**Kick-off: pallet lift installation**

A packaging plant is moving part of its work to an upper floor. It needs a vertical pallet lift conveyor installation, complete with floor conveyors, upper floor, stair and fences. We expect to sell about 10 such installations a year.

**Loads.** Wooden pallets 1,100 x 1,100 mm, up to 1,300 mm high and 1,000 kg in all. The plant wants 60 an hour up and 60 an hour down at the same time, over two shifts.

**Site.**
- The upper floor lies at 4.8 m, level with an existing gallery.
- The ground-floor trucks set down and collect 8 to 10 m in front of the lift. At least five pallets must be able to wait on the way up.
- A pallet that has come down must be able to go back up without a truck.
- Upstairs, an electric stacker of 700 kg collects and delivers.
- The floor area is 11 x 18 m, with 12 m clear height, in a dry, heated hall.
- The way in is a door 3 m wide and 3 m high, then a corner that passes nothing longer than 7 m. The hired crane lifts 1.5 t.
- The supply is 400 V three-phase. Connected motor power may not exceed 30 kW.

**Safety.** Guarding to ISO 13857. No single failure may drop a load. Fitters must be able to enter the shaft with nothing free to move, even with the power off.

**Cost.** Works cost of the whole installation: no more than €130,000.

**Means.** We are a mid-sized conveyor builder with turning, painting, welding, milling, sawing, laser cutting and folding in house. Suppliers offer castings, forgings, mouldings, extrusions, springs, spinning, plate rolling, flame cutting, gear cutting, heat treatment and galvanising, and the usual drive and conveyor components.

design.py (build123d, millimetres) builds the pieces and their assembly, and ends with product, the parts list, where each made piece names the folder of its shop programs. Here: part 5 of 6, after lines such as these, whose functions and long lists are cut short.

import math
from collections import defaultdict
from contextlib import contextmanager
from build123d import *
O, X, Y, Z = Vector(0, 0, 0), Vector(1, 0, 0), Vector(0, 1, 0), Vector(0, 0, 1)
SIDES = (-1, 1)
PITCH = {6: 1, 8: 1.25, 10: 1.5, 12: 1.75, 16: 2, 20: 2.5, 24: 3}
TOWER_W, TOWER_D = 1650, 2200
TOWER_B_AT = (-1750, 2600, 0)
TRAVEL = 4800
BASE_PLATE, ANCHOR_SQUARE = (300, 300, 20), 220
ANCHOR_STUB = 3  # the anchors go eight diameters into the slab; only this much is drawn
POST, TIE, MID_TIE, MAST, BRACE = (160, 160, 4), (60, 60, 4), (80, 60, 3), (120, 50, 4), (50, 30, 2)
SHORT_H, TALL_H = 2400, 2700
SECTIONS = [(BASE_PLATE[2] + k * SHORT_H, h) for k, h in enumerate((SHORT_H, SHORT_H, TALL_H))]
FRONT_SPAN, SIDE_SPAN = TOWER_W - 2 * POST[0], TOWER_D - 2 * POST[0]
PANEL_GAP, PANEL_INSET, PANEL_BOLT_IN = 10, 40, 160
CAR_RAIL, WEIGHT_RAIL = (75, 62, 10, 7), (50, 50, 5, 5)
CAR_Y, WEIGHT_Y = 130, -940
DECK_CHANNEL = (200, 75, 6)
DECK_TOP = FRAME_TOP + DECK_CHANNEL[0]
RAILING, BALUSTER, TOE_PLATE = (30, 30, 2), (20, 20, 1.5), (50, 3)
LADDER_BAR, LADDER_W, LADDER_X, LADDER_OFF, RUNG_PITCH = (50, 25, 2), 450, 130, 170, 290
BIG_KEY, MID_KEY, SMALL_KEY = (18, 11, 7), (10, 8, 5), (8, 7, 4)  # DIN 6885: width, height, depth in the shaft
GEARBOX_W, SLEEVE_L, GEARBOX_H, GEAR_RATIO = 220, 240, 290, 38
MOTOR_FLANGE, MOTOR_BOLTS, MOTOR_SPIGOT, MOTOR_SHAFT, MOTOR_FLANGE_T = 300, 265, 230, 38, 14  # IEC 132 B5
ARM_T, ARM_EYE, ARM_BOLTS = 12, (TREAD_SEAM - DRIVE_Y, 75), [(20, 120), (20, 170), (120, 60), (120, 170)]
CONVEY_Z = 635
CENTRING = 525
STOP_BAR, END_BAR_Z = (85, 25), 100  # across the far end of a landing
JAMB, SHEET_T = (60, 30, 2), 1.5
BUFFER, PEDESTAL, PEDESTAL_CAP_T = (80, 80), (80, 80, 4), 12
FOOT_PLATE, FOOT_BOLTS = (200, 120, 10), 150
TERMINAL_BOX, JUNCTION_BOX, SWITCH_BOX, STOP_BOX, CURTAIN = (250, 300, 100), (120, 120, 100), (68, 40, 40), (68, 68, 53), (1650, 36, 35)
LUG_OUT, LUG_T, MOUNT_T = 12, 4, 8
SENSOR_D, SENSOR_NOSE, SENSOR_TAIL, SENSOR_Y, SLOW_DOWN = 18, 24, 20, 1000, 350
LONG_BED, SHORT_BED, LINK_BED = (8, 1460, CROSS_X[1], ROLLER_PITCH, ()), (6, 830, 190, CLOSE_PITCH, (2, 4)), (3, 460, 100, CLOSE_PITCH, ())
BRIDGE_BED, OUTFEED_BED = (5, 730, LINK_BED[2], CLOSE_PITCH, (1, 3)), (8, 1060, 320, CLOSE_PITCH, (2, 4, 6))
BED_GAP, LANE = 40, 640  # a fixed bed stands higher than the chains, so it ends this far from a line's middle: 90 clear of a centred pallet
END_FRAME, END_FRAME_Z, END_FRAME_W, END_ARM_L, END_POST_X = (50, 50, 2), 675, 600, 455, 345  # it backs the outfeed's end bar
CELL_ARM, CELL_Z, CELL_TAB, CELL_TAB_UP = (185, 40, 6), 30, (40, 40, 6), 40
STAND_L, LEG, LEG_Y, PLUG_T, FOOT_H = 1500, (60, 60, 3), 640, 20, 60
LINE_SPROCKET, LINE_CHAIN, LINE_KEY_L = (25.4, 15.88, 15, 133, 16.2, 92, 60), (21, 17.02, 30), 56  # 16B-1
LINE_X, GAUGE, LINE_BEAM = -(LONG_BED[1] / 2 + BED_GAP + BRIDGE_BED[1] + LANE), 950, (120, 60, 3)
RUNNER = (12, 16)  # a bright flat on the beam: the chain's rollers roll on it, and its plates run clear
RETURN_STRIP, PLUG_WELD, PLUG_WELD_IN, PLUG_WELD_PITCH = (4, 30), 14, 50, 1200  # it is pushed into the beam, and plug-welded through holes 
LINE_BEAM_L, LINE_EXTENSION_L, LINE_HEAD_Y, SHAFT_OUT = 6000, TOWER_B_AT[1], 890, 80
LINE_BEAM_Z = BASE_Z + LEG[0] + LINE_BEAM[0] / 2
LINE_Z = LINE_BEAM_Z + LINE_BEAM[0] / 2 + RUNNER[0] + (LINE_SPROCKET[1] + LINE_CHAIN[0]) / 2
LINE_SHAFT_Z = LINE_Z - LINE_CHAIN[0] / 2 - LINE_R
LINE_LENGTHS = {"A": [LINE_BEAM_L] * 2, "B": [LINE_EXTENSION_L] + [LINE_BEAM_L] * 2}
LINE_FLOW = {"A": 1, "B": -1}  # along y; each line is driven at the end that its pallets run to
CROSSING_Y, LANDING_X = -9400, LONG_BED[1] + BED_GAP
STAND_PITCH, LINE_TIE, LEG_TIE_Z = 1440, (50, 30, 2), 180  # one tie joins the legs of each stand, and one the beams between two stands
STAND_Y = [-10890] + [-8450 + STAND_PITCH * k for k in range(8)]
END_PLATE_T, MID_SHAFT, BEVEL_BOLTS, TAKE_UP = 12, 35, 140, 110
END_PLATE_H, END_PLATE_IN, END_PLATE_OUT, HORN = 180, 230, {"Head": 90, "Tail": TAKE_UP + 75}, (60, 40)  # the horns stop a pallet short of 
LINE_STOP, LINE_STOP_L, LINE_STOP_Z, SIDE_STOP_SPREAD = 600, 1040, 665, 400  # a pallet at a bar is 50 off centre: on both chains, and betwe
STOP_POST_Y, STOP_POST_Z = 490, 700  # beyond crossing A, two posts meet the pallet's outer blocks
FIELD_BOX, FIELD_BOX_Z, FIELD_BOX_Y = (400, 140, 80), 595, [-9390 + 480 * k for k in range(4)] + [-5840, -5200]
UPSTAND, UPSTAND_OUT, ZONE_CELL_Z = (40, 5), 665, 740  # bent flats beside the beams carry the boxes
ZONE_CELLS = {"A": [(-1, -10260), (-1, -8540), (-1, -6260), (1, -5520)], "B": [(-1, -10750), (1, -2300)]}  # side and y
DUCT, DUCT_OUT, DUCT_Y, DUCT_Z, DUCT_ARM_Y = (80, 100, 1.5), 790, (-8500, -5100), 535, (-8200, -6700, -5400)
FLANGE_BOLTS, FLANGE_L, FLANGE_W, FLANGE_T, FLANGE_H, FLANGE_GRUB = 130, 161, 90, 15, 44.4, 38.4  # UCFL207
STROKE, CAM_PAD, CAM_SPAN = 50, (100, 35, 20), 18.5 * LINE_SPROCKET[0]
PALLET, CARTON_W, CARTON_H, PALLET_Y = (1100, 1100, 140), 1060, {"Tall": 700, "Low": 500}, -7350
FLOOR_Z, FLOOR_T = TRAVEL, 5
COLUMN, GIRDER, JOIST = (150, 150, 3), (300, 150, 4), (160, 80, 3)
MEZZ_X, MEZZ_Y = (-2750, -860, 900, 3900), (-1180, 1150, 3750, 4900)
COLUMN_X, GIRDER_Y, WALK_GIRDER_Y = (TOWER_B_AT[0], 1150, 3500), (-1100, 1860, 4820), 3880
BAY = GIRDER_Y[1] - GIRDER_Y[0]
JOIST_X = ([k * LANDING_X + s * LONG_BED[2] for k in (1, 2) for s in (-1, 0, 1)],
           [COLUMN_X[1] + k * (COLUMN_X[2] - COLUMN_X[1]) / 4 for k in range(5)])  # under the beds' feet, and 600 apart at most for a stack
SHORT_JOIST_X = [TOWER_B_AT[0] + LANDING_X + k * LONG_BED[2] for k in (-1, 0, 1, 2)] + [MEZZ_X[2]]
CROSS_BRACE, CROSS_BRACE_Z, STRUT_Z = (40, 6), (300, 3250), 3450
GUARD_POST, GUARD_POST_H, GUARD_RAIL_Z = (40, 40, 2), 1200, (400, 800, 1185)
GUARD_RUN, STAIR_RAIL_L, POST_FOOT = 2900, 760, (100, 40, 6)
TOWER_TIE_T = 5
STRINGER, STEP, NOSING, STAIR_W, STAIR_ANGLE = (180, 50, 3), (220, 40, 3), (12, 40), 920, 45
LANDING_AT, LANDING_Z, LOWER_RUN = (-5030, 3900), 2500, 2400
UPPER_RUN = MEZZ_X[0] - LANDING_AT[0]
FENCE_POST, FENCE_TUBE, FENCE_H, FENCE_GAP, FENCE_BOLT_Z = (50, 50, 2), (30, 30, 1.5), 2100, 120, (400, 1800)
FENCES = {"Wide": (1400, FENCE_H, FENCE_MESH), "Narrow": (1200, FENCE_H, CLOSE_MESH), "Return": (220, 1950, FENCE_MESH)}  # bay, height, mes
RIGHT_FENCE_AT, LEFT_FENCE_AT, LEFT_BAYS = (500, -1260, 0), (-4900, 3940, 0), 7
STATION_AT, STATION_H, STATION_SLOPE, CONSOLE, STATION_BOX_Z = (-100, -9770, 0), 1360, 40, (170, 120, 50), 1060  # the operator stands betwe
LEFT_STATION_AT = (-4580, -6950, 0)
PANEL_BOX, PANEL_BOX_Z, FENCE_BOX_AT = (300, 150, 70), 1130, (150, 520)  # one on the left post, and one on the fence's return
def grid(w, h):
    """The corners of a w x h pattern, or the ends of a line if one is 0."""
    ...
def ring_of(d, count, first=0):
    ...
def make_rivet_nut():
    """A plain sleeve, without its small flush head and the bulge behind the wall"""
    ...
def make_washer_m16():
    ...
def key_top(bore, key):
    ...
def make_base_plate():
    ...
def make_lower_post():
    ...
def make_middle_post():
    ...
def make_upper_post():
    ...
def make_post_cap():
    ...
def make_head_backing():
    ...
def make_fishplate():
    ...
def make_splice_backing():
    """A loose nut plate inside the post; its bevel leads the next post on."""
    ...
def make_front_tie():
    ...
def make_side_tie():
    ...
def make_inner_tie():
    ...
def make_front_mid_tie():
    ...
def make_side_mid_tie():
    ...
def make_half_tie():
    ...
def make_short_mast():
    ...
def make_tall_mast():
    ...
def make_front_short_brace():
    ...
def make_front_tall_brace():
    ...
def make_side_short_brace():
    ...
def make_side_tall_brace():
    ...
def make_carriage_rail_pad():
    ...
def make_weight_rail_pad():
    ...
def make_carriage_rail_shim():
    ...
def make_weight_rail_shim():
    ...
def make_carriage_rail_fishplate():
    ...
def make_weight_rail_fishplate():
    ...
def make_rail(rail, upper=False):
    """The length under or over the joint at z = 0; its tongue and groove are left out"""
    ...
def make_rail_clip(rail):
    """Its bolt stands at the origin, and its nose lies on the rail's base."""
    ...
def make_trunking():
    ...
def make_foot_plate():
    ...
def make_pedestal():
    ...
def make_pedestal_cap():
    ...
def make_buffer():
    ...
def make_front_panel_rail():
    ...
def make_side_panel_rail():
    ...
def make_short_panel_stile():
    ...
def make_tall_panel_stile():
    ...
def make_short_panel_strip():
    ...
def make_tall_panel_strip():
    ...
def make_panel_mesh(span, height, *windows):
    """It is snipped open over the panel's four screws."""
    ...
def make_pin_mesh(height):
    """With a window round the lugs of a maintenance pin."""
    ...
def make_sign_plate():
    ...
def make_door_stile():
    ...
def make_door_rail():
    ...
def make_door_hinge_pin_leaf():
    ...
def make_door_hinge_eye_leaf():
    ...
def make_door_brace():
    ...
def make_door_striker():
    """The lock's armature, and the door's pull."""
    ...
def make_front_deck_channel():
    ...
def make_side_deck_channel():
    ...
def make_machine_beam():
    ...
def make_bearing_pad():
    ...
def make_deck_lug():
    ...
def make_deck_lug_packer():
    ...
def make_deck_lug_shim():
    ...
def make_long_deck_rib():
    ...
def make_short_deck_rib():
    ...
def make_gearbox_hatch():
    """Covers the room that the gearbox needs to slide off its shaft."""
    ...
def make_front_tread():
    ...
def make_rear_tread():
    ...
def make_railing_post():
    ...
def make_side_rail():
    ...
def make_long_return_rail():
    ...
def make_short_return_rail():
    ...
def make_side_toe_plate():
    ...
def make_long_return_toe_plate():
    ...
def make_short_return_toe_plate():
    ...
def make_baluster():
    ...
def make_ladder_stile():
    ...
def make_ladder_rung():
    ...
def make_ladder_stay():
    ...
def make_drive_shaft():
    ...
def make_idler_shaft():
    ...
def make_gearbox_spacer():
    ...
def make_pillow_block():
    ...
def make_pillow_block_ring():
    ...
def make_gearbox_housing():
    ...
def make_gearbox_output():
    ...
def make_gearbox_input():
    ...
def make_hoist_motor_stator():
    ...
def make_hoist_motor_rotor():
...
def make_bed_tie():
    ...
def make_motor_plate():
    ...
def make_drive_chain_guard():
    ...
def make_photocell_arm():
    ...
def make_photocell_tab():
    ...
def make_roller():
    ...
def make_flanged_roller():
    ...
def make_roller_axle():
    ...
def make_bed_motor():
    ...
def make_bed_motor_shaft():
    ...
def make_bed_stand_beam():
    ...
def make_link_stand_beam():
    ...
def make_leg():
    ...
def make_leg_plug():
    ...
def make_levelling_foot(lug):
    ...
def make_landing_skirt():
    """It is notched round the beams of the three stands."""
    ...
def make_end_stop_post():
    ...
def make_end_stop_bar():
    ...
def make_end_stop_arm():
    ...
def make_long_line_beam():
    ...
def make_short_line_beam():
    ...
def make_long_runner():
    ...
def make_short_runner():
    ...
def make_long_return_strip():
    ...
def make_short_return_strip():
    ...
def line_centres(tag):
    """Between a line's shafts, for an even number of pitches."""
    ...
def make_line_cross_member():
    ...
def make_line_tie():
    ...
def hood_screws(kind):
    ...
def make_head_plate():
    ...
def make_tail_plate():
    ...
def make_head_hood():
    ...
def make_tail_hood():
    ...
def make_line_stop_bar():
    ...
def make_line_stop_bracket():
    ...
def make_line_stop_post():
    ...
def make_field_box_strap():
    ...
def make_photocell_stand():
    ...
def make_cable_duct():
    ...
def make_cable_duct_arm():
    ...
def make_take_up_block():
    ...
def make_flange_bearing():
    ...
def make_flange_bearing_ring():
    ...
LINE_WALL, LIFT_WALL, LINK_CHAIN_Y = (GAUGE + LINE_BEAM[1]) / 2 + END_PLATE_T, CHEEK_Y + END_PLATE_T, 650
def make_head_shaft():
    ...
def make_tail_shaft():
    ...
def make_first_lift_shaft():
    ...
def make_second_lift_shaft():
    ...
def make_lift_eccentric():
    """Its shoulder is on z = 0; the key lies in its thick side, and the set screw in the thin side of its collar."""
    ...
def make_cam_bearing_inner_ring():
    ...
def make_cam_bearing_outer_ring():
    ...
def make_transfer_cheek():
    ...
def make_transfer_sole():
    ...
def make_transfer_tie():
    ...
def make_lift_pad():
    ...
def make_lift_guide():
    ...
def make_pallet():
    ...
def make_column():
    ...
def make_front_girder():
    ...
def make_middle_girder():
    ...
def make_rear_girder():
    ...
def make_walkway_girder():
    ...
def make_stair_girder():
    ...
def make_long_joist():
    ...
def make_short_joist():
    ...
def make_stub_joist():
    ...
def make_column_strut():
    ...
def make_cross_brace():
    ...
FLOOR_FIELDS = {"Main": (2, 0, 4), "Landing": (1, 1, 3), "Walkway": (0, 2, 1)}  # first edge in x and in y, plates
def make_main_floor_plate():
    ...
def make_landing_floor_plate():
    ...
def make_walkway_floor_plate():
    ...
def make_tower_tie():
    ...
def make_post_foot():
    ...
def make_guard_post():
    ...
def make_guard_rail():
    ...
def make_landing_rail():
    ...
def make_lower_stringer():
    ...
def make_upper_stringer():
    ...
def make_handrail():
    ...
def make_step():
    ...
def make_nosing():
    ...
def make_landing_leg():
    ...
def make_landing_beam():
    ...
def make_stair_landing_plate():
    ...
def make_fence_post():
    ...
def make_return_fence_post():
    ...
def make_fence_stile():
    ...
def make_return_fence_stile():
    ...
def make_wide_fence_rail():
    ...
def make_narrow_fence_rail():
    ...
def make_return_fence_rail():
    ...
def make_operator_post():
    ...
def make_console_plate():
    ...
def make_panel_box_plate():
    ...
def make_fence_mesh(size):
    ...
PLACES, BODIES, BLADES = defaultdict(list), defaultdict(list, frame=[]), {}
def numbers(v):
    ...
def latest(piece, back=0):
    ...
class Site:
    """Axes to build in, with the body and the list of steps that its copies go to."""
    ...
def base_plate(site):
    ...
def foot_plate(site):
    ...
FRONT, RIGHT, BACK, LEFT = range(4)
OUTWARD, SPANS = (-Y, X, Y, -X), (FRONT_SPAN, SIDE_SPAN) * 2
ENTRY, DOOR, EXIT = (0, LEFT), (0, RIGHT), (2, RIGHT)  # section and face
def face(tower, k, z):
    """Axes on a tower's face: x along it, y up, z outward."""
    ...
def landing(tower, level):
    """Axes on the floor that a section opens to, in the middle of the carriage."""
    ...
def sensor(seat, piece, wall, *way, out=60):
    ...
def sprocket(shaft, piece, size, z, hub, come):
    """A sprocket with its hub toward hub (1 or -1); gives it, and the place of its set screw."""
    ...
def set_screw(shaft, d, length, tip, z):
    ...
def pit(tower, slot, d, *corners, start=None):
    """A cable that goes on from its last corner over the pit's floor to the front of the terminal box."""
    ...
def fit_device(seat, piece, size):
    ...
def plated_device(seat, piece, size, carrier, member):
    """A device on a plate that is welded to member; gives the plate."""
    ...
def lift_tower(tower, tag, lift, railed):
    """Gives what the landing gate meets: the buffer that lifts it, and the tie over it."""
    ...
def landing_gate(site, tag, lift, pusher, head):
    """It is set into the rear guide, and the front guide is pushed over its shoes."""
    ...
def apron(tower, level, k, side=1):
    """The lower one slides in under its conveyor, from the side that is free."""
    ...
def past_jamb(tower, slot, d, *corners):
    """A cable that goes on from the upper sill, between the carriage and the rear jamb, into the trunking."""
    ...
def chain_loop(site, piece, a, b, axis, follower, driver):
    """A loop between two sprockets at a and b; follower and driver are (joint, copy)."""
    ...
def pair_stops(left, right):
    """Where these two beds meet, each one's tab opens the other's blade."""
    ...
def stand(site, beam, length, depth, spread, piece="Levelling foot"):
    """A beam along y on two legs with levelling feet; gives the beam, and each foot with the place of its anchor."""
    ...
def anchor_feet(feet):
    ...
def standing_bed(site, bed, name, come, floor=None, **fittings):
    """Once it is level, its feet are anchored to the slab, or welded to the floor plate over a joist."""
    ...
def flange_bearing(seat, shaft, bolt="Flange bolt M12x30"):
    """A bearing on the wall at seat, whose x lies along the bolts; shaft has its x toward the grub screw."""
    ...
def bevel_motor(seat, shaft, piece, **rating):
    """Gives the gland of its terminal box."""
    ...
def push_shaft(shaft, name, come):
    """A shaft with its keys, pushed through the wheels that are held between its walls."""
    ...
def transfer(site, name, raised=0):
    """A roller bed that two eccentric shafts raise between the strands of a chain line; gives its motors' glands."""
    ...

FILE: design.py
def line_end(site, kind, name, beams):
    """A line's head or tail; the site is on its shaft, with y pointing away from the line. Gives its sprockets, and the gland of the head's motor."""
    upright, gland = site.at(O, -X, -Y), None
    walls = {s: site.at(X * (s * LINE_WALL), X * s, -Y) for s in SIDES}
    for (s, wall), beam in zip(walls.items(), beams):
        cheek = upright.put(f"{kind} plate", -Z * (s * (LINE_WALL - END_PLATE_T / 2) + END_PLATE_T / 2), come=Z * -s, travel=100, weld=[beam])
        if kind == "Tail":
            wall.put("Take up block", (FLANGE_W / 2 + 10, 0, 12), X, Y, Z, 100, weld=[cheek])
            wall.fasten("Nut M12", [(x, y, -END_PLATE_T) for x, y in grid(0, FLANGE_BOLTS)], -Z)
    right = Z * site.way(X)[0]
    shaft = site.at(O, X, Z).joint(name, "hinge", right)
    fitted = {s: sprocket(shaft, "Line sprocket", LINE_SPROCKET, s * GAUGE / 2, -s, X) for s in SIDES}
    push_shaft(shaft, kind, -right)
    for s, (_, z) in fitted.items():
        wall, end = walls[s], shaft.at(Z * (s * LINE_WALL), Z * s, X)
        set_screw(shaft, 8, 16, key_top(MID_SHAFT, MID_KEY), z)
        if kind == "Tail":
            flange_bearing(wall.at(O, Z, Y), end, "Flange bolt M12x40")
            wall.put("Nut M12", (FLANGE_W / 2 + 10 + END_PLATE_T, 0, 12), X, come=Z)
            wall.put("Bolt M12x150", (FLANGE_W / 2 + 150, 0, 12), X, come=[X * 50, Z * 100])
        elif s > 0:
            gland = bevel_motor(wall.at(O, Z, Y), end, "Line motor", rated=600, peak=960, speed=198)
        else:
            flange_bearing(wall, end)
    upright.put(f"{kind} hood", come=Y)
    site.pattern("Cap screw M6", [(s * (LINE_WALL - END_PLATE_T / 2), -y) for s in SIDES for y in hood_screws(kind)], END_PLATE_H / 2 + SHEET_T)
    return [(name, wheel) for wheel, _ in fitted.values()], gland


def chain_line(site, tag, stands):
    """Two strands from beyond the transfer at the site's origin toward -y; gives the motor's gland, and a function that names the beam at a side and y."""
    name, lengths, flow, members = f"line {tag}", LINE_LENGTHS[tag], LINE_FLOW[tag], []
    for y in stands:
        with site.at(Y * y, Z, Y).aside("stand") as jig:
            top, feet = stand(jig, "Line cross member", GAUGE + LINE_BEAM[1], LEG[0], GAUGE / 2)
            jig.put("Line tie", (0, (LEG[1] - GAUGE) / 2, LEG_TIE_Z), Y, Z, X, weld=[latest("Leg", k) for k in range(2)])
        members.append((y, top))
        anchor_feet(feet)
    beams, starts = {s: [] for s in SIDES}, [LINE_HEAD_Y - sum(lengths[:k]) for k in range(len(lengths))]
    for y0, length in zip(starts, lengths):
        size, under = "Long" if length == LINE_BEAM_L else "Short", [top for y, top in members if y0 - length < y < y0]
        for s in SIDES:
            with site.at((s * GAUGE / 2, y0, LINE_BEAM_Z)).aside("line beam") as bench:
                beams[s].append(bench.put(f"{size} line beam", O, -Y, Z, Z, weld=under + beams[s][-1:]))
                bench.put(f"{size} runner", Z * (LINE_BEAM[0] + RUNNER[0]) / 2, -Y, Z, Z, weld=beams[s][-1:])
                bench.put(f"{size} return strip", (0, -RETURN_STRIP[0] / 2, LINE_BEAM[2] + (RETURN_STRIP[0] - LINE_BEAM[0]) / 2), -Y, Z, Y, length + 100, weld=beams[s][-1:])

    def beam(side, y):
        return beams[side][sum(y < y0 for y0 in starts) - 1]

    for y in [spot + STAND_PITCH / 2 for spot in stands[2:-1]]:
        site.put("Line tie", ((LINE_BEAM[1] - GAUGE) / 2, y, LINE_BEAM_Z), X, Z, Z, weld=[beam(s, y) for s in SIDES])
    head = LINE_HEAD_Y - sum(lengths) / 2 + flow * (sum(lengths) / 2 + SHAFT_OUT)
    ends = {flow: head, -flow: head - flow * line_centres(tag)}
    (drivers, gland), (idlers, _) = [line_end(site.at((0, y, LINE_SHAFT_Z), Z, X * t), kind, joint, [beams[s * t][0 if t > 0 else -1] for s in SIDES])
                                     for (t, y), kind, joint in zip(ends.items(), ("Head", "Tail"), (name, f"{name} tail"))]
    site.step([chain_loop(site, f"Chain of {name}", *[(s * flow * GAUGE / 2, y, LINE_SHAFT_Z) for y in ends.values()], X, idler, driver)
               for s, idler, driver in zip(SIDES, idlers[::-1], drivers)], "threaded")
    return gland, beam


def stop_bracket(site, way, beam, piece="Line stop bracket"):
    """It reaches out along way, from half a line's width off the site's origin."""
    across = way.cross(Z)
    return site.put(piece, way * (LINE_WALL - END_PLATE_T) - across * END_PLATE_T / 2 + Z * LINE_BEAM_Z, across, way, Z, weld=[beam])


def line_stop(site, way, spread, beams):
    """The bar that a pallet meets if it runs along way past the middle of a transfer."""
    across = way.cross(Z)
    brackets = [stop_bracket(site.at(across * (s * spread)), way, beam) for s, beam in zip(SIDES, beams)]
    site.put("Line stop bar", way * (LINE_STOP + LEG[0] / 2) - across * LINE_STOP_L / 2 + Z * (LINE_STOP_Z + LEG[0] / 2), across, way, Z, weld=brackets)


def centring_cell(site, side, beam, gland):
    """Outside the line beam, it sees a pallet that the rollers have brought to the middle; it plugs into the lift motor."""
    eye = site.at((side * CENTRING, 0, LINE_BEAM_Z + CELL_TAB_UP), -Z, -Y)
    eye.put("Photocell tab", -Z * CELL_TAB[2], come=-Z, weld=[beam])
    sensor(eye, "Photocell", CELL_TAB[2])
    a, b = (site.plane.to_local_coords(p) for p in (Vector(eye.point((30, 0, SENSOR_TAIL - 8))), gland))
    x, y, z = b.X + 25, b.Y + 15, LINE_BEAM_Z - LINE_BEAM[0] / 2 - 8
    site.lead(5, a, (a.X, a.Y - 40, a.Z), (a.X, a.Y - 40, z), (a.X, y, z), (x, y, z), (x, y, b.Z + 45))


def end_post(foot):
    """It is pushed under the end frame once the bed stands level."""
    foot.put("End stop post", Z * FOOT_PLATE[2], come=Y, travel=200, weld=[foot_plate(foot), latest("End stop bar")])


def floor_conveyors(tower, tag, stands, outfeed=False):
    """Gives the function that names the line's beams."""
    line = tower.at((LINE_X, CAR_Y, 0))
    y = CROSSING_Y - line.point()[1]
    crossing, bridge = line.at(Y * y), tower.at((-(LONG_BED[1] + BRIDGE_BED[1]) / 2 - BED_GAP, CAR_Y, 0))
    glands = [(standing_bed(bridge, BRIDGE_BED, f"bridge {tag}", -X, stops=[(1, not outfeed)]), X, None)]
    pair_stops(f"bridge {tag}", f"deck {tag}")
    apron(tower, *ENTRY, -1 if outfeed else 1)
    near, far = transfer(line, f"transfer {tag}", 0 if outfeed else STROKE), transfer(crossing, f"crossing {tag}")
    gland, beam = chain_line(line, tag, [LINE_HEAD_Y - 40] + [spot - line.point()[1] for spot in stands])
    glands += [*near, *far, (gland, X * LINE_FLOW[tag], None)]
    line_stop(line, Y, LINE_WALL - END_PLATE_T / 2, [beam(s, 0) for s in SIDES])
    line_stop(line, -X, SIDE_STOP_SPREAD, [beam(-1, 0)] * 2)
    centring_cell(line, -1, beam(-1, 0), near[1][0])
    centring_cell(crossing, 1, beam(1, y), far[1][0])
    if outfeed:
        glands.append((standing_bed(crossing.at(-X * (LANE + OUTFEED_BED[1] / 2)), OUTFEED_BED, "outfeed", -X, barred=-1), X, None))
        glands.append((standing_bed(crossing.at(-X * TOWER_B_AT[0] / 2), LINK_BED, "crossing link", Z, cells=()), X, None))
        end_post(crossing.at(-X * (LANE + OUTFEED_BED[1] + STOP_BAR[1] + END_POST_X)))
    else:
        for s in SIDES:
            stop_bracket(crossing.at(Y * (s * STOP_POST_Y)), X, beam(1, y), "Line stop post")
    for k, (gland, way, body) in enumerate(glands):
        a = tower.plane.to_local_coords(gland)
        b, lane = a + way * 100, LINE_X + 525 + 14 * k
        pit(tower, 2 + k, 10, a, b, (b.X, b.Y, 6), (lane, b.Y, 6), start=body)
    return beam


def footed(site, piece, floor):
    return site.put(piece, Z * POST_FOOT[2], weld=[site.put("Post foot", weld=[floor(site.point())])])

def guard(site, posts, floor, rail="Guard rail"):
    """A guard rail along the site's x, with its rails on the +y side of the posts."""
    uprights = [footed(site.at(X * x), "Guard post", floor) for x in posts]
    for z in GUARD_RAIL_Z:
        site.put(rail, (0, (GUARD_POST[1] + RAILING[1]) / 2, z), X, Z, Y, 30, weld=uprights)


def mezzanine(site):
    """Gives the girder that the stair meets, and a function that names the floor plate under a point."""
    top = FLOOR_Z - FLOOR_T
    spots = [(x, y) for x in COLUMN_X[1:] for y in GIRDER_Y] + [(COLUMN_X[0], y) for y in (WALK_GIRDER_Y, GIRDER_Y[2])]
    columns = {(x, y): site.put("Column", (x, y, BASE_PLATE[2]), weld=[base_plate(site.at((x, y, 0)))]) for x, y in spots}

    def girder(name, x, y, way, weld):
        return site.put(f"{name} girder", (x, y, top - GIRDER[0] / 2), way, Z, Z, weld=weld)

    def joist(name, x, y, weld):
        return site.put(f"{name} joist", (x, y, top - JOIST[0] / 2), Y, Z, Z, weld=weld)

    girders = [girder(name, x0, y, X, [columns[x, y] for x in COLUMN_X[1:]])
               for name, x0, y in zip(("Front", "Middle", "Rear"), (MEZZ_X[2], MEZZ_X[1], COLUMN_X[1] - JOIST[1] / 2), GIRDER_Y)]
    bays = [[joist("Long", x, y + GIRDER[1] / 2, girders[k:k + 2]) for x in JOIST_X[k] + [MEZZ_X[3] - JOIST[1] / 2]] for k, y in enumerate(GIRDER_Y[:2])]
    walk = [girder("Walkway", MEZZ_X[0] + GIRDER[1], y, X, [columns[COLUMN_X[0], y], end]) for y, end in ((WALK_GIRDER_Y, bays[1][0]), (GIRDER_Y[2], girders[2]))]
    head = girder("Stair", MEZZ_X[0] + GIRDER[1] / 2, WALK_GIRDER_Y - GIRDER[1] / 2, Y, walk)
    short = []
    for x in SHORT_JOIST_X:
        short.append(joist("Short", x, GIRDER_Y[1] + GIRDER[1] / 2, [girders[1], walk[0]]))
        joist("Stub", x, MEZZ_Y[1], girders[1:2])
    for y0, y1 in zip(GIRDER_Y, GIRDER_Y[1:]):
        x, pair = COLUMN_X[2], [columns[COLUMN_X[2], y0], columns[COLUMN_X[2], y1]]
        site.put("Column strut", (x, y0 + COLUMN[0] / 2, STRUT_Z), Y, Z, X, weld=pair)
        for s, y in zip(SIDES, (y1, y0)):
            slope = Vector(0, s * (BAY - COLUMN[0] / 2), CROSS_BRACE_Z[1] - CROSS_BRACE_Z[0])
            site.put("Cross brace", (x + s * (COLUMN[0] + CROSS_BRACE[1]) / 2, y + s * COLUMN[0] / 4, CROSS_BRACE_Z[0]), slope, slope.cross(X), X * s, weld=pair)
    plates = []
    carriers = {"Main": [bays[0], bays[0], bays[1], bays[1]], "Landing": [girders[1:2], short, walk], "Walkway": [walk]}
    for field, (i, j, count) in FLOOR_FIELDS.items():
        depth = (MEZZ_Y[3] - MEZZ_Y[j]) / count
        for k in range(count):
            y = MEZZ_Y[j] + k * depth
            seams = carriers[field][k] + [name for _, _, name in plates[-1:] if k]
            plates.append((MEZZ_X[i:i + 2], (y, y + depth), site.put(f"{field} floor plate", (sum(MEZZ_X[i:i + 2]) / 2, y + depth / 2, top), weld=seams)))
    return head, lambda p: next(name for x, y, name in plates if x[0] <= p[0] <= x[1] and y[0] <= p[1] <= y[1])


def flight(site, piece, run, levels, ends, head):
    """Stringers, steps and handrails that rise along the site's x; the last level is the floor on head. Each tread overlaps the next by 11."""
    slope, up = Vector(1, 0, 1), Vector(-1, 0, 1)
    stringers = [site.put(piece, Y * (s * (STAIR_W - STRINGER[1]) / 2), slope, up, Y * s, 60, weld=carriers) for s, carriers in zip(SIDES, ends)]
    for z in levels[:-1]:
        site.put("Step", (max(z - 2, STEP[0] / 2), STRINGER[1] - STAIR_W / 2, z), Y, X, Z, weld=stringers)
    site.put("Nosing", (run - NOSING[0] / 2, STRINGER[1] - STAIR_W / 2, levels[-1] - NOSING[1] / 2), Y, X, Z, weld=[head])
    for s, stringer in zip(SIDES, stringers):
        runs = [60, UPPER_RUN / 2 - 60, UPPER_RUN / 2 + 60, UPPER_RUN - 60]
        posts = [site.put("Guard post", (x, s * (STAIR_W + GUARD_POST[1]) / 2, x - 20), weld=[stringer]) for x in runs]
        for z in (620, 1140):
            site.put("Handrail", (GUARD_POST[0], s * (STAIR_W - RAILING[1]) / 2, GUARD_POST[0] + z), slope, up, Y * -s, 60, weld=posts)


def stair(site, head):
    landing = site.at((LANDING_AT[0] - STAIR_W / 2, LANDING_AT[1] + STAIR_W / 2, 0))
    half, legs, beams = (STAIR_W - JOIST[1]) / 2, [], []
    for n in OUTWARD:
        foot = landing.at((n + Z.cross(n)) * half)
        legs.append(foot.put("Landing leg", Z * FOOT_PLATE[2], weld=[foot_plate(foot)]))
    for k, n in enumerate(OUTWARD):
        start = n * half + Z.cross(n) * STAIR_W / 2 + Z * (LANDING_Z - FLOOR_T - JOIST[0] / 2)
        beams.append(landing.put("Landing beam", start, n.cross(Z), Z, Z, weld=[legs[k]] + beams[-1:] + beams[:k == LEFT]))
    deck = landing.put("Stair landing plate", Z * (LANDING_Z - FLOOR_T), weld=beams)
    flight(landing.at(-Y * (STAIR_W / 2 + LOWER_RUN), Z, Y), "Lower stringer", LOWER_RUN, [LANDING_Z * k / 12 for k in range(1, 13)],
           ([beams[FRONT]], [beams[LEFT]]), beams[FRONT])
    drop, rise = 80, FLOOR_Z - LANDING_Z
    flight(landing.at((STAIR_W / 2, 0, LANDING_Z - drop)), "Upper stringer", UPPER_RUN, [drop + rise * k / 11 for k in range(12)],  # its first step is flush with the landing
           ([beams[FRONT], head], [beams[RIGHT], head]), head)
    for n in (Y, -X):
        start = n * (STAIR_W - GUARD_POST[1]) / 2 - Z.cross(n) * STAIR_RAIL_L / 2 + Z * LANDING_Z
        guard(landing.at(start, Z, Z.cross(n)), (20, STAIR_RAIL_L - 20), lambda p: deck, "Landing rail")


def upper_landing(tower, tag, lift, beds, floor, gate):
    for s in SIDES:
        seat = face(tower, RIGHT, FLOOR_Z).at(X * (s * (SIDE_SPAN / 2 - PANEL_BOLT_IN)))
        seat.put("Tower tie", O, -X, Z, Y, 100, weld=[floor(seat.point(Z * 130))])
        seat.pattern("Bolt M8x25", [(0, SECTIONS[2][0] + PANEL_INSET - FLOOR_Z)], TOWER_TIE_T)
    apron(tower, *EXIT)
    for k in range(beds):
        seat = tower.at(((k + 1) * LANDING_X, CAR_Y, FLOOR_Z))
        gland = standing_bed(seat, LONG_BED, f"landing {tag}{k + 1}", [Z * 300, X * 400, Z * 900], floor, stops=[(-1, lift > 0)] * (k == 0), barred=int(k == beds - 1))
        a = tower.plane.to_local_coords(gland)
        x, y, z = a.X + 60, a.Y + 100 * k, SECTIONS[2][0] + TIE[0] + 15
        under_bed = [(x, a.Y, FLOOR_Z + 6), (x, y, FLOOR_Z + 6), (x - LANDING_X, y, FLOOR_Z + 6), (x - LANDING_X, y, z)]
        past_jamb(tower, 3 + k, 10, a, (x, a.Y, a.Z), *(under_bed if k else [(x, y, z)]))
    pair_stops(f"deck {tag}", f"landing {tag}1")
    landing_gate(landing(tower, EXIT[0]), tag, lift, *gate)
    ladder, channel_copy = tower.at((LADDER_X, TOWER_D / 2 + LADDER_OFF, FLOOR_Z)), f"Front deck channel-{2 * 'AB'.index(tag) + 2}"
    stiles = []
    for s in SIDES:
        x = s * (LADDER_W + LADDER_BAR[1]) / 2
        stiles.append(footed(ladder.at(X * x, Z, Y), "Ladder stile", floor))
        ladder.put("Ladder stay", (x, -LADDER_OFF, DECK_TOP - DECK_CHANNEL[0] / 2 - FLOOR_Z), Y, Z, Z, weld=[stiles[-1], channel_copy])
    for k in range(10):
        ladder.put("Ladder rung", (-LADDER_W / 2, 0, RUNG_PITCH * (k + 1)), X, Z, Y, 100, weld=stiles)


def fence(site, size, bays, posts=()):
    """Panels along the site's x, with the posts that don't stand yet; gives all its posts."""
    (bay, height, _), t, kind = FENCES[size], FENCE_TUBE[0], "Return fence" if size == "Return" else "Fence"
    feet = [site.at(X * (k * bay)) for k in range(len(posts), bays + 1)]
    posts = [*posts, *(foot.put(f"{kind} post", Z * FOOT_PLATE[2], travel=200, weld=[foot_plate(foot)]) for foot in feet)]
    half, middle = (bay - FENCE_POST[0]) / 2 - t, (height + FENCE_GAP) / 2
    for k in range(bays):
        panel = site.at(X * ((k + 0.5) * bay), -Y, X)
        for s, post in zip(SIDES, posts[k:]):
            panel.rivet_nuts([(s * (half + t), z, 0) for z in FENCE_BOLT_Z], X * -s, post)
        with panel.aside("fence panel", -Z, 80) as jig:
            stile = jig.put(f"{kind} stile", (-half - t / 2, FENCE_GAP, 0), Y, X)
            rails = [jig.put(f"{size} fence rail", (-half, z, 0), X, Y, Z, weld=[stile]) for z in (FENCE_GAP + t / 2, middle, height - t / 2)]
            jig.put(f"{kind} stile", (half + t / 2, FENCE_GAP, 0), Y, -X, Z, weld=rails)
            jig.put(f"{size} fence mesh", (0, middle, t / 2), weld=rails)
        for s in SIDES:
            panel.step([panel.at((s * (half + t - FENCE_TUBE[2]), z, 0), X * -s).copy("Cap screw M8") for z in FENCE_BOLT_Z], [X * (-s * 100), -Z * 150])
    return posts


def operator_post(site, box, size, carrier, z, way):
    """The console and a stop button face along x, and the box along way; gives the box's free gland."""
    half, out = PEDESTAL[0] / 2, PEDESTAL[0] / 2 + MOUNT_T + 30
    post = site.put("Operator post", Z * FOOT_PLATE[2], weld=[foot_plate(site.at(O, Z, Z.cross(way)))])
    plated_device(site.at(Z * (FOOT_PLATE[2] + STATION_H), Z.rotate(Axis.Y, STATION_SLOPE), X.rotate(Axis.Y, STATION_SLOPE)), "Console", CONSOLE, "Console plate", post)
    plated_device(site.at(way * half + Z * z, way, Z), box, size, carrier, post)
    plated_device(site.at((half, 0, STATION_BOX_Z), X, Z), "Stop box", STOP_BOX, "Switch plate", post)
    (low, high), eye = (way * out + Z * (z + s * size[0] / 2) for s in SIDES), STATION_H + 50
    site.lead(6, (0, CONSOLE[1] / 2, eye), (0, 100, eye), (0, 100, high.Z + 50), high + Z * 40, high)
    site.lead(6, (out, 0, STATION_BOX_Z - STOP_BOX[0] / 2), (out, 0, low.Z - 60), (out, out, low.Z - 60), (low.X, out, low.Z - 60), low - Z * 60, low)
    return Vector(site.point(low + Z.cross(way) * 40 - Z * ANCHOR_STUB))


def upstand_seat(line, side, y):
    """Axes on the floor under the middle of a line: x toward one side, y up."""
    return line.at(Y * y, Y * -side, X * side)


def field_bus(site, beams, fence_end):
    """The boxes along line A, both operator posts, the duct along line B, and the box on the fence's end post."""
    lines, glands = {"A": site.at(X * LINE_X), "B": site.at(X * (TOWER_B_AT[0] + LINE_X))}, []

    def over_floor(d, *corners, to):
        x, y, _ = corners[-1]
        site.lead(d, *corners, (x, y, 6), (x, to.Y, 6), (to.X, to.Y, 6), to)

    start = operator_post(site.at(STATION_AT), "Station box", JUNCTION_BOX, "Junction box plate", STATION_BOX_Z, -X)
    for y in FIELD_BOX_Y:
        for along, _ in lugs(FIELD_BOX):
            upstand_seat(lines["A"], 1, y + along).put("Field box strap", come=X, weld=[beams["A"](1, y + along - CAR_Y)])
        fit_device(lines["A"].at((UPSTAND_OUT, y, FIELD_BOX_Z), X, Y), "Field box", FIELD_BOX)
        glands.append(Vector(LINE_X + UPSTAND_OUT + FIELD_BOX[2] / 2, y, FIELD_BOX_Z - FIELD_BOX[1] / 2))
        over_floor(10, start, to=glands[-1] - Y * 100)
        start = glands[-1] + Y * 100
    pit(site, 9, 10, start, (start.X, start.Y, 6))
    for tag, tower_y in (("A", 0), ("B", TOWER_B_AT[1])):
        for s, y in ZONE_CELLS[tag]:
            upstand_seat(lines[tag], s, y).put("Photocell stand", come=X, travel=100, weld=[beams[tag](s, y - tower_y - CAR_Y)])
            eye = lines[tag].at((s * UPSTAND_OUT, y, ZONE_CELL_Z), X * s, -Z)
            sensor(eye, "Photocell", UPSTAND[1])
            plug, nearest = site.plane.to_local_coords(Vector(eye.point((30, 0, SENSOR_TAIL - 8)))), min(glands, key=lambda gland: abs(gland.Y - y))
            over_floor(5, plug, (plug.X, y, 6), (nearest.X, y, 6), to=nearest)
    side, z = -(GAUGE + LINE_BEAM[1]) / 2, DUCT_Z - (DUCT[0] + RAILING[0]) / 2
    arms = [lines["B"].put("Cable duct arm", (side, y, z), -X, Z, weld=[beams["B"](-1, y - TOWER_B_AT[1] - CAR_Y)]) for y in DUCT_ARM_Y]
    lines["B"].put("Cable duct", (-DUCT_OUT, DUCT_Y[0], DUCT_Z), Y, Z, Z, weld=arms)
    x, y = LEFT_FENCE_AT[0] + FENCE_BOX_AT[0], LEFT_FENCE_AT[1] - LEFT_BAYS * FENCES["Narrow"][0] - FENCE_POST[1] / 2
    plated_device(site.at((x, y, FENCE_BOX_AT[1]), -Y, Z), "Panel box", PANEL_BOX, "Panel box plate", fence_end)
    duct, lid = TOWER_B_AT[0] + LINE_X - DUCT_OUT - 20, y - MOUNT_T - PANEL_BOX[2]
    over_floor(10, (duct, lid, DUCT_Z), (duct, DUCT_Y[0] - 50, DUCT_Z), to=Vector(glands[0].X, DUCT_Y[0] - 50, glands[0].Z))
    start = operator_post(site.at(LEFT_STATION_AT, Z, Y), "Panel box", PANEL_BOX, "Panel box plate", PANEL_BOX_Z, Y)
    over_floor(10, start, (start.X, start.Y, 800), (x, start.Y, 700), to=Vector(x, lid + 20, FENCE_BOX_AT[1] - PANEL_BOX[0] / 2))


def pallet_load(site, name, size, way, come=Z, **words):
    with site.joint(name, "slide", way, loose=True, **words).aside("load", come) as load:
        pallet = load.put("Pallet")
        carton = load.put(f"{size} carton", Z * PALLET[2], rests=[pallet])
        for x in (-400, -110, 110, 400):
            load.put(f"{size} strap", (x, 0, PALLET[2]), come="tied", tie=[carton])


def lay_out():
    site = Site(Plane.XY.offset(ANCHOR_STUB))
    a, b = site, site.at(TOWER_B_AT)
    gates = lift_tower(a, "A", 0, SIDES), lift_tower(b, "B", TRAVEL, SIDES[:1])
    head, floor = mezzanine(site)
    stair(site, head)
    upper_landing(a, "A", 0, 2, floor, gates[0])
    upper_landing(b, "B", TRAVEL, 1, floor, gates[1])
    edge, posts = GUARD_POST[0] / 2, (240, 1040, 1840, 2640)
    guard(site.at((MEZZ_X[2], MEZZ_Y[0] + edge, FLOOR_Z)), posts, floor)
    for k in range(2):
        guard(site.at((MEZZ_X[3] - edge, MEZZ_Y[0] + 140 + k * GUARD_RUN, FLOOR_Z), Z, Y), posts, floor)
        guard(site.at((MEZZ_X[3] - 80 - k * GUARD_RUN, MEZZ_Y[3] - edge, FLOOR_Z), Z, -X), posts, floor)
    guard(site.at((MEZZ_X[0] + STAIR_RAIL_L, MEZZ_Y[3] - edge, FLOOR_Z), Z, -X), (edge, STAIR_RAIL_L - edge), floor, "Landing rail")
    guard(site.at((MEZZ_X[1] + edge, MEZZ_Y[1], FLOOR_Z), Z, Y), (60, 510), floor, "Landing rail")  # between the towers
    beams = {"A": floor_conveyors(a, "A", STAND_Y[:-2]), "B": floor_conveyors(b, "B", STAND_Y, outfeed=True)}
    fence(site.at(RIGHT_FENCE_AT, Z, -Y), "Wide", 7)
    left = site.at(LEFT_FENCE_AT)
    posts = fence(left.at(O, Z, -Y), "Narrow", LEFT_BAYS)
    fence(left, "Narrow", 2, posts[:1])
    field_bus(site, beams, fence(left.at(-Y * LEFT_BAYS * FENCES["Narrow"][0]), "Return", 1, posts[-1:])[-1])
    # A pallet's way has three straight stretches, which are alike at both towers, and one pallet runs the whole of each:
    # a chain line from transfer to crossing, a carriage to the end of its upper landing, and a carriage over the bridge to its line.
    pallet_load(site.at((TOWER_B_AT[0] + LINE_X, PALLET_Y, LINE_Z)), "outgoing pallet", "Tall", -Y, range=[PALLET_Y - TOWER_B_AT[1] - CAR_Y, PALLET_Y - CROSSING_Y])
    # These two stand on the carriages
    pallet_load(a.on("hoist A").at((0, CAR_Y, CONVEY_Z)), "incoming pallet", "Low", -X, [X * LINE_X, Z * 400], range=[-2 * LANDING_X, 0], after={"hoist A": TRAVEL})
    pallet_load(b.on("hoist B").at((0, CAR_Y, TRAVEL + CONVEY_Z)), "descending pallet", "Low", X, [X * LANDING_X, Z * 400], range=[LINE_X, 0],
                after={"hoist B": -TRAVEL, "transfer B eccentric": 180})


def copies(name, piece):
    return [place * piece for place in PLACES[name]]


BLUE, PALE_BLUE, STEEL_BLUE, ORANGE, OLIVE = "#1c3fae paint", "#3f5cc0 paint", "#2a6db4 paint", "#d4502a paint", "#4f5030 paint"
GREY, STEEL = "light grey paint", "steel"
HOIST_MOTOR = "induction brake motor IEC 132S B5, 5.5 kW, 1450 rpm, 400 V, with 60 N m brake and 1024-pulse encoder"
HOIST_GEARBOX = "helical-bevel gearbox 38:1, 2700 N m, hollow shaft 60, for IEC 132 B5"
GEARBOX_BOLTS = [(Vector(x, y, GEARBOX_H), -Z * 20) for x, y in ring_of(MOTOR_BOLTS, 4, 45)] + [(Vector(GEARBOX_W / 2, y, z), -X * 24) for y, z in ARM_BOLTS]
BED_MOTOR = "helical gear motor 0.55 kW, 400 V, 32.5:1, 43 rpm, with brake and two sensor sockets"
LINE_MOTOR = "bevel gear motor 2.2 kW, 400 V, 42:1, 33 rpm, hollow shaft 35, with brake"
LIFT_MOTOR = "bevel gear motor 0.55 kW, 400 V, 140:1, 10 rpm, hollow shaft 35, with brake and three sensor sockets"
ROLLER_UNIT = "pallet conveyor roller 88.9 x 2.9 x 1380, plain or flanged, two 6204 bearings, twin sprocket 10B-1 z15, axle 20"
BLOCK_UNIT = "self-aligning ball bearing in a cast pillow block, bore 60, with grub screw"
FLANGE_UNIT = "self-aligning ball bearing in a cast two-bolt flange, bore 35, with grub screw"
CAM_UNIT = "ball bearing 6020-2RS, 100 x 150 x 24, greased for life"
LIMIT_UNIT = "rod-lever limit switch with return spring, 24 V, 2 NC"
GOVERNOR_UNIT = "overspeed governor, sheave 200, trips at 0.7 m/s, with 24 V switch"
TENSIONER_UNIT = "rope tensioner with sheave 200 on a sprung arm, 350 N, take-up 64"
CATCH_UNIT = "instantaneous safety gear with hardened wedge cam, for rail T75, "


def thread(d, start, end, male=False, pitch=None):
    return {"male": male, "d": d, "pitch": pitch or PITCH[d], "from": numbers(start), "to": numbers(end)}


def hub_thread(sprocket, d, bore):
    return [thread(d, (sprocket[5] / 2, 0, sprocket[6] / 2), (bore / 2, 0, sprocket[6] / 2))]


if __name__ == "__main__":
    lay_out()
    assembly = Compound(children=[
        *copies("Rivet nut", make_rivet_nut()),  # Rivet nut
        *copies("Washer M16", make_washer_m16()),  # Washer M16
        *copies("Base plate", make_base_plate()),  # Base plate
        *copies("Lower post", make_lower_post()),  # Lower post
        *copies("Middle post", make_middle_post()),  # Middle post
        *copies("Upper post", make_upper_post()),  # Upper post
        *copies("Post cap", make_post_cap()),  # Post cap
        *copies("Head backing", make_head_backing()),  # Head backing
        *copies("Fishplate", make_fishplate()),  # Fishplate
        *copies("Splice backing", make_splice_backing()),  # Splice backing
        *copies("Front tie", make_front_tie()),  # Front tie
        *copies("Side tie", make_side_tie()),  # Side tie
        *copies("Inner tie", make_inner_tie()),  # Inner tie
        *copies("Front mid tie", make_front_mid_tie()),  # Front mid tie
        *copies("Side mid tie", make_side_mid_tie()),  # Side mid tie
        *copies("Half tie", make_half_tie()),  # Half tie
        *copies("Short mast", make_short_mast()),  # Short mast
        *copies("Tall mast", make_tall_mast()),  # Tall mast
        *copies("Front short brace", make_front_short_brace()),  # Front short brace
        *copies("Front tall brace", make_front_tall_brace()),  # Front tall brace
        *copies("Side short brace", make_side_short_brace()),  # Side short brace
        *copies("Side tall brace", make_side_tall_brace()),  # Side tall brace
        *copies("Carriage rail pad", make_carriage_rail_pad()),  # Carriage rail pad
        *copies("Weight rail pad", make_weight_rail_pad()),  # Weight rail pad
        *copies("Carriage rail shim", make_carriage_rail_shim()),  # Carriage rail shim
        *copies("Weight rail shim", make_weight_rail_shim()),  # Weight rail shim
        *copies("Carriage rail fishplate", make_carriage_rail_fishplate()),  # Carriage rail fishplate
        *copies("Weight rail fishplate", make_weight_rail_fishplate()),  # Weight rail fishplate
        *copies("Trunking", make_trunking()),  # Trunking
        *copies("Foot plate", make_foot_plate()),  # Foot plate
        *copies("Pedestal", make_pedestal()),  # Pedestal
        *copies("Pedestal cap", make_pedestal_cap()),  # Pedestal cap
        *copies("Buffer", make_buffer()),  # Buffer
        *copies("Front panel rail", make_front_panel_rail()),  # Front panel rail
        *copies("Side panel rail", make_side_panel_rail()),  # Side panel rail
        *copies("Short panel stile", make_short_panel_stile()),  # Short panel stile
        *copies("Tall panel stile", make_tall_panel_stile()),  # Tall panel stile
        *copies("Short panel strip", make_short_panel_strip()),  # Short panel strip
        *copies("Tall panel strip", make_tall_panel_strip()),  # Tall panel strip
        *copies("Sign plate", make_sign_plate()),  # Sign plate
        *copies("Door stile", make_door_stile()),  # Door stile
        *copies("Door rail", make_door_rail()),  # Door rail
        *copies("Door hinge pin leaf", make_door_hinge_pin_leaf()),  # Door hinge pin leaf
        *copies("Door hinge eye leaf", make_door_hinge_eye_leaf()),  # Door hinge eye leaf
        *copies("Door brace", make_door_brace()),  # Door brace
        *copies("Door striker", make_door_striker()),  # Door striker
        *copies("Front deck channel", make_front_deck_channel()),  # Front deck channel
        *copies("Side deck channel", make_side_deck_channel()),  # Side deck channel
        *copies("Machine beam", make_machine_beam()),  # Machine beam
        *copies("Bearing pad", make_bearing_pad()),  # Bearing pad
        *copies("Deck lug", make_deck_lug()),  # Deck lug
        *copies("Deck lug packer", make_deck_lug_packer()),  # Deck lug packer
        *copies("Deck lug shim", make_deck_lug_shim()),  # Deck lug shim
        *copies("Long deck rib", make_long_deck_rib()),  # Long deck rib
        *copies("Short deck rib", make_short_deck_rib()),  # Short deck rib
        *copies("Gearbox hatch", make_gearbox_hatch()),  # Gearbox hatch
        *copies("Front tread", make_front_tread()),  # Front tread
        *copies("Rear tread", make_rear_tread()),  # Rear tread
        *copies("Railing post", make_railing_post()),  # Railing post
        *copies("Side rail", make_side_rail()),  # Side rail
        *copies("Long return rail", make_long_return_rail()),  # Long return rail
        *copies("Short return rail", make_short_return_rail()),  # Short return rail
        *copies("Side toe plate", make_side_toe_plate()),  # Side toe plate
        *copies("Long return toe plate", make_long_return_toe_plate()),  # Long return toe plate
        *copies("Short return toe plate", make_short_return_toe_plate()),  # Short return toe plate
        *copies("Baluster", make_baluster()),  # Baluster
        *copies("Ladder stile", make_ladder_stile()),  # Ladder stile
        *copies("Ladder rung", make_ladder_rung()),  # Ladder rung
        *copies("Ladder stay", make_ladder_stay()),  # Ladder stay
        *copies("Drive shaft", make_drive_shaft()),  # Drive shaft
        *copies("Idler shaft", make_idler_shaft()),  # Idler shaft
        *copies("Gearbox spacer", make_gearbox_spacer()),  # Gearbox spacer
        *copies("Pillow block", make_pillow_block()),  # Pillow block
        *copies("Pillow block ring", make_pillow_block_ring()),  # Pillow block ring
        *copies("Gearbox housing", make_gearbox_housing()),  # Gearbox housing
        *copies("Gearbox output", make_gearbox_output()),  # Gearbox output
        *copies("Gearbox input", make_gearbox_input()),  # Gearbox input
        *copies("Hoist motor stator", make_hoist_motor_stator()),  # Hoist motor stator
        *copies("Hoist motor rotor", make_hoist_motor_rotor()),  # Hoist motor rotor
        *copies("Hoist motor bearing", make_hoist_motor_bearing()),  # Hoist motor bearing
        *copies("Hoist brake", make_hoist_brake()),  # Hoist brake
        *copies("Hoist brake disc", make_hoist_brake_disc()),  # Hoist brake disc
        *copies("Hoist encoder", make_hoist_encoder()),  # Hoist encoder
        *copies("Hoist motor cowl", make_hoist_motor_cowl()),  # Hoist motor cowl
        *copies("Torque arm", make_torque_arm()),  # Torque arm
        *copies("Torque bush", make_torque_bush()),  # Torque bush
        *copies("Torque lug", make_torque_lug()),  # Torque lug
        *copies("Hood top", make_hood_top()),  # Hood top
        *copies("Hood front", make_hood_front()),  # Hood front
        *copies("Drive hood", make_drive_hood()),  # Drive hood
        *copies("Drive hood front", make_drive_hood_front()),  # Drive hood front
        *copies("Drive hood back", make_drive_hood_back()),  # Drive hood back
        *copies("Hood right side", make_hood_right_side()),  # Hood right side
        *copies("Drip tray", make_drip_tray()),  # Drip tray
        *copies("Bearing stop block", make_bearing_stop_block()),  # Bearing stop block
        *copies("Chain jump guard", make_chain_jump_guard()),  # Chain jump guard
        *copies("Governor guard ring", make_governor_guard_ring()),  # Governor guard ring
        *copies("Governor guard shell", make_governor_guard_shell()),  # Governor guard shell
        *copies("Governor guard bowl", make_governor_guard_bowl()),  # Governor guard bowl
        *copies("Governor guard cap", make_governor_guard_cap()),  # Governor guard cap
        *copies("Base beam", make_base_beam()),  # Base beam
        *copies("Base cross beam", make_base_cross_beam()),  # Base cross beam
        *copies("Upright", make_upright()),  # Upright
        *copies("Gusset", make_gusset()),  # Gusset
        *copies("Crosshead", make_crosshead()),  # Crosshead
        *copies("Crosshead spacer", make_crosshead_spacer()),  # Crosshead spacer
        *copies("Landing flag", make_landing_flag()),  # Landing flag
        *copies("Guide plate", make_guide_plate()),  # Guide plate
        *copies("Guide lug", make_guide_lug()),  # Guide lug
        *copies("Eccentric pin", make_eccentric_pin()),  # Eccentric pin
        *copies("Wheel hub", make_wheel_hub()),  # Wheel hub
        *copies("Wheel tyre", make_wheel_tyre()),  # Wheel tyre
        *copies("Wheel spacer", make_wheel_spacer()),  # Wheel spacer
        *copies("Bearing inner ring", make_bearing_inner_ring()),  # Bearing inner ring
        *copies("Bearing outer ring", make_bearing_outer_ring()),  # Bearing outer ring
        *copies("Catch shaft", make_catch_shaft()),  # Catch shaft
        *copies("Catch lever", make_catch_lever()),  # Catch lever
        *copies("Catch spring tab", make_catch_spring_tab()),  # Catch spring tab
        *copies("Catch spring", make_catch_spring()),  # Catch spring
        *copies("Chain anchor", make_chain_anchor()),  # Chain anchor
        *copies("Lift chain end", make_lift_chain_end()),  # Lift chain end
        *copies("Lift chain", make_lift_chain()),  # Lift chain
        *copies("Spring seat", make_spring_seat()),  # Spring seat
        *copies("Stop sleeve", make_stop_sleeve()),  # Stop sleeve
        *copies("Slack spring", make_slack_spring()),  # Slack spring
        *copies("Maintenance pin", make_maintenance_pin()),  # Maintenance pin
        *copies("Maintenance pin lug", make_maintenance_pin_lug()),  # Maintenance pin lug
        *copies("Maintenance pin base", make_maintenance_pin_base()),  # Maintenance pin base
        *copies("Pin sensor plate", make_pin_sensor_plate()),  # Pin sensor plate
        *copies("Carriage eye", make_carriage_eye()),  # Carriage eye
        *copies("Weight eye", make_weight_eye()),  # Weight eye
        *copies("Trip tab", make_trip_tab()),  # Trip tab
        *copies("Trip pin", make_trip_pin()),  # Trip pin
        *copies("Landing stop bush", make_landing_stop_bush()),  # Landing stop bush
        *copies("Landing stop blade", make_landing_stop_blade()),  # Landing stop blade
        *copies("Blade rest bar", make_blade_rest_bar()),  # Blade rest bar
        *copies("Landing end bar", make_landing_end_bar()),  # Landing end bar
        *copies("Outfeed end bar", make_landing_end_bar()),  # Outfeed end bar
        *copies("Short jamb", make_short_jamb()),  # Short jamb
        *copies("Tall jamb", make_tall_jamb()),  # Tall jamb
        *copies("Short infill", make_short_infill()),  # Short infill
        *copies("Tall infill", make_tall_infill()),  # Tall infill
        *copies("Apron", make_apron()),  # Apron
        *copies("Landing apron", make_landing_apron()),  # Landing apron
        *copies("Gate stile", make_gate_stile()),  # Gate stile
        *copies("Gate rail", make_gate_rail()),  # Gate rail
        *copies("Gate lug", make_gate_lug()),  # Gate lug
        *copies("Gate arm", make_gate_arm()),  # Gate arm
        *copies("Gate guide", make_gate_guide()),  # Gate guide
        *copies("Gate post", make_gate_post()),  # Gate post
        *copies("Gate rest", make_gate_rest()),  # Gate rest
        *copies("Gate sensor arm", make_gate_sensor_arm()),  # Gate sensor arm
        *copies("Gate shoe", make_gate_shoe()),  # Gate shoe
        *copies("Weight sill", make_weight_sill()),  # Weight sill
        *copies("Weight yoke", make_weight_yoke()),  # Weight yoke
        *copies("Weight cheek", make_weight_cheek()),  # Weight cheek
        *copies("Weight filler", make_weight_filler()),  # Weight filler
        *copies("Weight cover", make_weight_cover()),  # Weight cover
        *copies("Weight shoe", make_weight_shoe()),  # Weight shoe
        *copies("Stop box", make_stop_box()),  # Stop box
        *copies("Stop button", make_stop_button()),  # Stop button
        *copies("Signal lamp", make_signal_lamp()),  # Signal lamp
        *copies("Isolator", make_isolator()),  # Isolator
        *copies("Limit switch", make_limit_switch()),  # Limit switch
        *copies("Limit switch lever", make_limit_switch_lever()),  # Limit switch lever
        *copies("Earth stud", make_earth_stud()),  # Earth stud
        *copies("Guard grommet", make_guard_grommet()),  # Guard grommet
        *copies("Deck grommet", make_deck_grommet()),  # Deck grommet
        *copies("Sensor bracket", make_sensor_bracket()),  # Sensor bracket
        *copies("Sensor tab", make_sensor_tab()),  # Sensor tab
        *copies("Terminal box plate", make_terminal_box_plate()),  # Terminal box plate
        *copies("Junction box plate", make_junction_box_plate()),  # Junction box plate
        *copies("Isolator plate", make_junction_box_plate()),  # Isolator plate
        *copies("Switch plate", make_switch_plate()),  # Switch plate
        *copies("Limit switch plate", make_limit_switch_plate()),  # Limit switch plate
        *copies("Curtain plate", make_curtain_plate()),  # Curtain plate
        *copies("Long bed frame", make_long_bed_frame()),  # Long bed frame
        *copies("Short bed frame", make_short_bed_frame()),  # Short bed frame
        *copies("Link bed frame", make_link_bed_frame()),  # Link bed frame
        *copies("Bridge bed frame", make_bridge_bed_frame()),  # Bridge bed frame
        *copies("Outfeed bed frame", make_outfeed_bed_frame()),  # Outfeed bed frame
        *copies("Long chain cover", make_long_chain_cover()),  # Long chain cover
        *copies("Short chain cover", make_short_chain_cover()),  # Short chain cover
        *copies("Link chain cover", make_link_chain_cover()),  # Link chain cover
        *copies("Bridge chain cover", make_bridge_chain_cover()),  # Bridge chain cover

        *copies("Outfeed chain cover", make_outfeed_chain_cover()),  # Outfeed chain cover
        *copies("Bed tie", make_bed_tie()),  # Bed tie
        *copies("Motor plate", make_motor_plate()),  # Motor plate
        *copies("Drive chain guard", make_drive_chain_guard()),  # Drive chain guard
        *copies("Photocell arm", make_photocell_arm()),  # Photocell arm
        *copies("Photocell tab", make_photocell_tab()),  # Photocell tab
        *copies("Roller", make_roller()),  # Roller
        *copies("Flanged roller", make_flanged_roller()),  # Flanged roller
        *copies("Roller axle", make_roller_axle()),  # Roller axle
        *copies("Bed motor", make_bed_motor()),  # Bed motor
        *copies("Bed motor shaft", make_bed_motor_shaft()),  # Bed motor shaft
        *copies("Bed stand beam", make_bed_stand_beam()),  # Bed stand beam
        *copies("Link stand beam", make_link_stand_beam()),  # Link stand beam
        *copies("Leg", make_leg()),  # Leg
        *copies("Leg plug", make_leg_plug()),  # Leg plug
        *copies("Levelling foot", make_levelling_foot(lug=True)),  # Levelling foot
        *copies("Mezzanine foot", make_levelling_foot(lug=False)),  # Mezzanine foot
        *copies("Landing skirt", make_landing_skirt()),  # Landing skirt
        *copies("End stop post", make_end_stop_post()),  # End stop post
        *copies("End stop bar", make_end_stop_bar()),  # End stop bar
        *copies("End stop arm", make_end_stop_arm()),  # End stop arm
        *copies("Long line beam", make_long_line_beam()),  # Long line beam
        *copies("Short line beam", make_short_line_beam()),  # Short line beam
        *copies("Long runner", make_long_runner()),  # Long runner
        *copies("Short runner", make_short_runner()),  # Short runner
        *copies("Long return strip", make_long_return_strip()),  # Long return strip
        *copies("Short return strip", make_short_return_strip()),  # Short return strip
        *copies("Line cross member", make_line_cross_member()),  # Line cross member
        *copies("Line tie", make_line_tie()),  # Line tie
        *copies("Head plate", make_head_plate()),  # Head plate
        *copies("Tail plate", make_tail_plate()),  # Tail plate
        *copies("Head hood", make_head_hood()),  # Head hood
        *copies("Tail hood", make_tail_hood()),  # Tail hood
        *copies("Line stop bar", make_line_stop_bar()),  # Line stop bar
        *copies("Line stop bracket", make_line_stop_bracket()),  # Line stop bracket
        *copies("Line stop post", make_line_stop_post()),  # Line stop post
        *copies("Field box strap", make_field_box_strap()),  # Field box strap
        *copies("Photocell stand", make_photocell_stand()),  # Photocell stand
        *copies("Cable duct", make_cable_duct()),  # Cable duct
        *copies("Cable duct arm", make_cable_duct_arm()),  # Cable duct arm
        *copies("Take up block", make_take_up_block()),  # Take up block
        *copies("Flange bearing", make_flange_bearing()),  # Flange bearing
        *copies("Flange bearing ring", make_flange_bearing_ring()),  # Flange bearing ring
        *copies("Head shaft", make_head_shaft()),  # Head shaft
        *copies("Tail shaft", make_tail_shaft()),  # Tail shaft
        *copies("First lift shaft", make_first_lift_shaft()),  # First lift shaft
        *copies("Second lift shaft", make_second_lift_shaft()),  # Second lift shaft
        *copies("Lift eccentric", make_lift_eccentric()),  # Lift eccentric
        *copies("Cam bearing inner ring", make_cam_bearing_inner_ring()),  # Cam bearing inner ring
        *copies("Cam bearing outer ring", make_cam_bearing_outer_ring()),  # Cam bearing outer ring
        *copies("Transfer cheek", make_transfer_cheek()),  # Transfer cheek
        *copies("Transfer sole", make_transfer_sole()),  # Transfer sole
        *copies("Transfer tie", make_transfer_tie()),  # Transfer tie
        *copies("Lift pad", make_lift_pad()),  # Lift pad
        *copies("Lift guide", make_lift_guide()),  # Lift guide
        *copies("Pallet", make_pallet()),  # Pallet
        *copies("Column", make_column()),  # Column
        *copies("Front girder", make_front_girder()),  # Front girder
        *copies("Middle girder", make_middle_girder()),  # Middle girder
        *copies("Rear girder", make_rear_girder()),  # Rear girder
        *copies("Walkway girder", make_walkway_girder()),  # Walkway girder
        *copies("Stair girder", make_stair_girder()),  # Stair girder
        *copies("Long joist", make_long_joist()),  # Long joist
        *copies("Short joist", make_short_joist()),  # Short joist
        *copies("Stub joist", make_stub_joist()),  # Stub joist
        *copies("Column strut", make_column_strut()),  # Column strut
        *copies("Cross brace", make_cross_brace()),  # Cross brace
        *copies("Main floor plate", make_main_floor_plate()),  # Main floor plate
        *copies("Landing floor plate", make_landing_floor_plate()),  # Landing floor plate
        *copies("Walkway floor plate", make_walkway_floor_plate()),  # Walkway floor plate
        *copies("Tower tie", make_tower_tie()),  # Tower tie
        *copies("Post foot", make_post_foot()),  # Post foot
        *copies("Guard post", make_guard_post()),  # Guard post
        *copies("Guard rail", make_guard_rail()),  # Guard rail
        *copies("Landing rail", make_landing_rail()),  # Landing rail
        *copies("Lower stringer", make_lower_stringer()),  # Lower stringer
        *copies("Upper stringer", make_upper_stringer()),  # Upper stringer
        *copies("Handrail", make_handrail()),  # Handrail
        *copies("Step", make_step()),  # Step
        *copies("Nosing", make_nosing()),  # Nosing
        *copies("Landing leg", make_landing_leg()),  # Landing leg
        *copies("Landing beam", make_landing_beam()),  # Landing beam
        *copies("Stair landing plate", make_stair_landing_plate()),  # Stair landing plate
        *copies("Fence post", make_fence_post()),  # Fence post
        *copies("Return fence post", make_return_fence_post()),  # Return fence post
        *copies("Fence stile", make_fence_stile()),  # Fence stile
        *copies("Return fence stile", make_return_fence_stile()),  # Return fence stile
        *copies("Wide fence rail", make_wide_fence_rail()),  # Wide fence rail
        *copies("Narrow fence rail", make_narrow_fence_rail()),  # Narrow fence rail
        *copies("Return fence rail", make_return_fence_rail()),  # Return fence rail
        *copies("Operator post", make_operator_post()),  # Operator post
        *copies("Console plate", make_console_plate()),  # Console plate
        *copies("Panel box plate", make_panel_box_plate()),  # Panel box plate
        *copies("Carriage rail", make_rail(CAR_RAIL)),  # Carriage rail
        *copies("Upper carriage rail", make_rail(CAR_RAIL, upper=True)),  # Upper carriage rail
        *copies("Carriage rail clip", make_rail_clip(CAR_RAIL)),  # Carriage rail clip
        *copies("Weight rail", make_rail(WEIGHT_RAIL)),  # Weight rail
        *copies("Upper weight rail", make_rail(WEIGHT_RAIL, upper=True)),  # Upper weight rail
        *copies("Weight rail clip", make_rail_clip(WEIGHT_RAIL)),  # Weight rail clip
        *copies("Front short mesh", make_panel_mesh(FRONT_SPAN, SHORT_H)),  # Front short mesh
        *copies("Front tall mesh", make_panel_mesh(FRONT_SPAN, TALL_H)),  # Front tall mesh
        *copies("Side short mesh", make_panel_mesh(SIDE_SPAN, SHORT_H)),  # Side short mesh
        *copies("Side tall mesh", make_panel_mesh(SIDE_SPAN, TALL_H)),  # Side tall mesh
        *copies("Short pin mesh", make_pin_mesh(SHORT_H)),  # Short pin mesh
        *copies("Tall pin mesh", make_pin_mesh(TALL_H)),  # Tall pin mesh
        *copies("Gate mesh", make_gate_mesh()),  # Gate mesh
        *copies("Wide fence mesh", make_fence_mesh("Wide")),  # Wide fence mesh
        *copies("Narrow fence mesh", make_fence_mesh("Narrow")),  # Narrow fence mesh
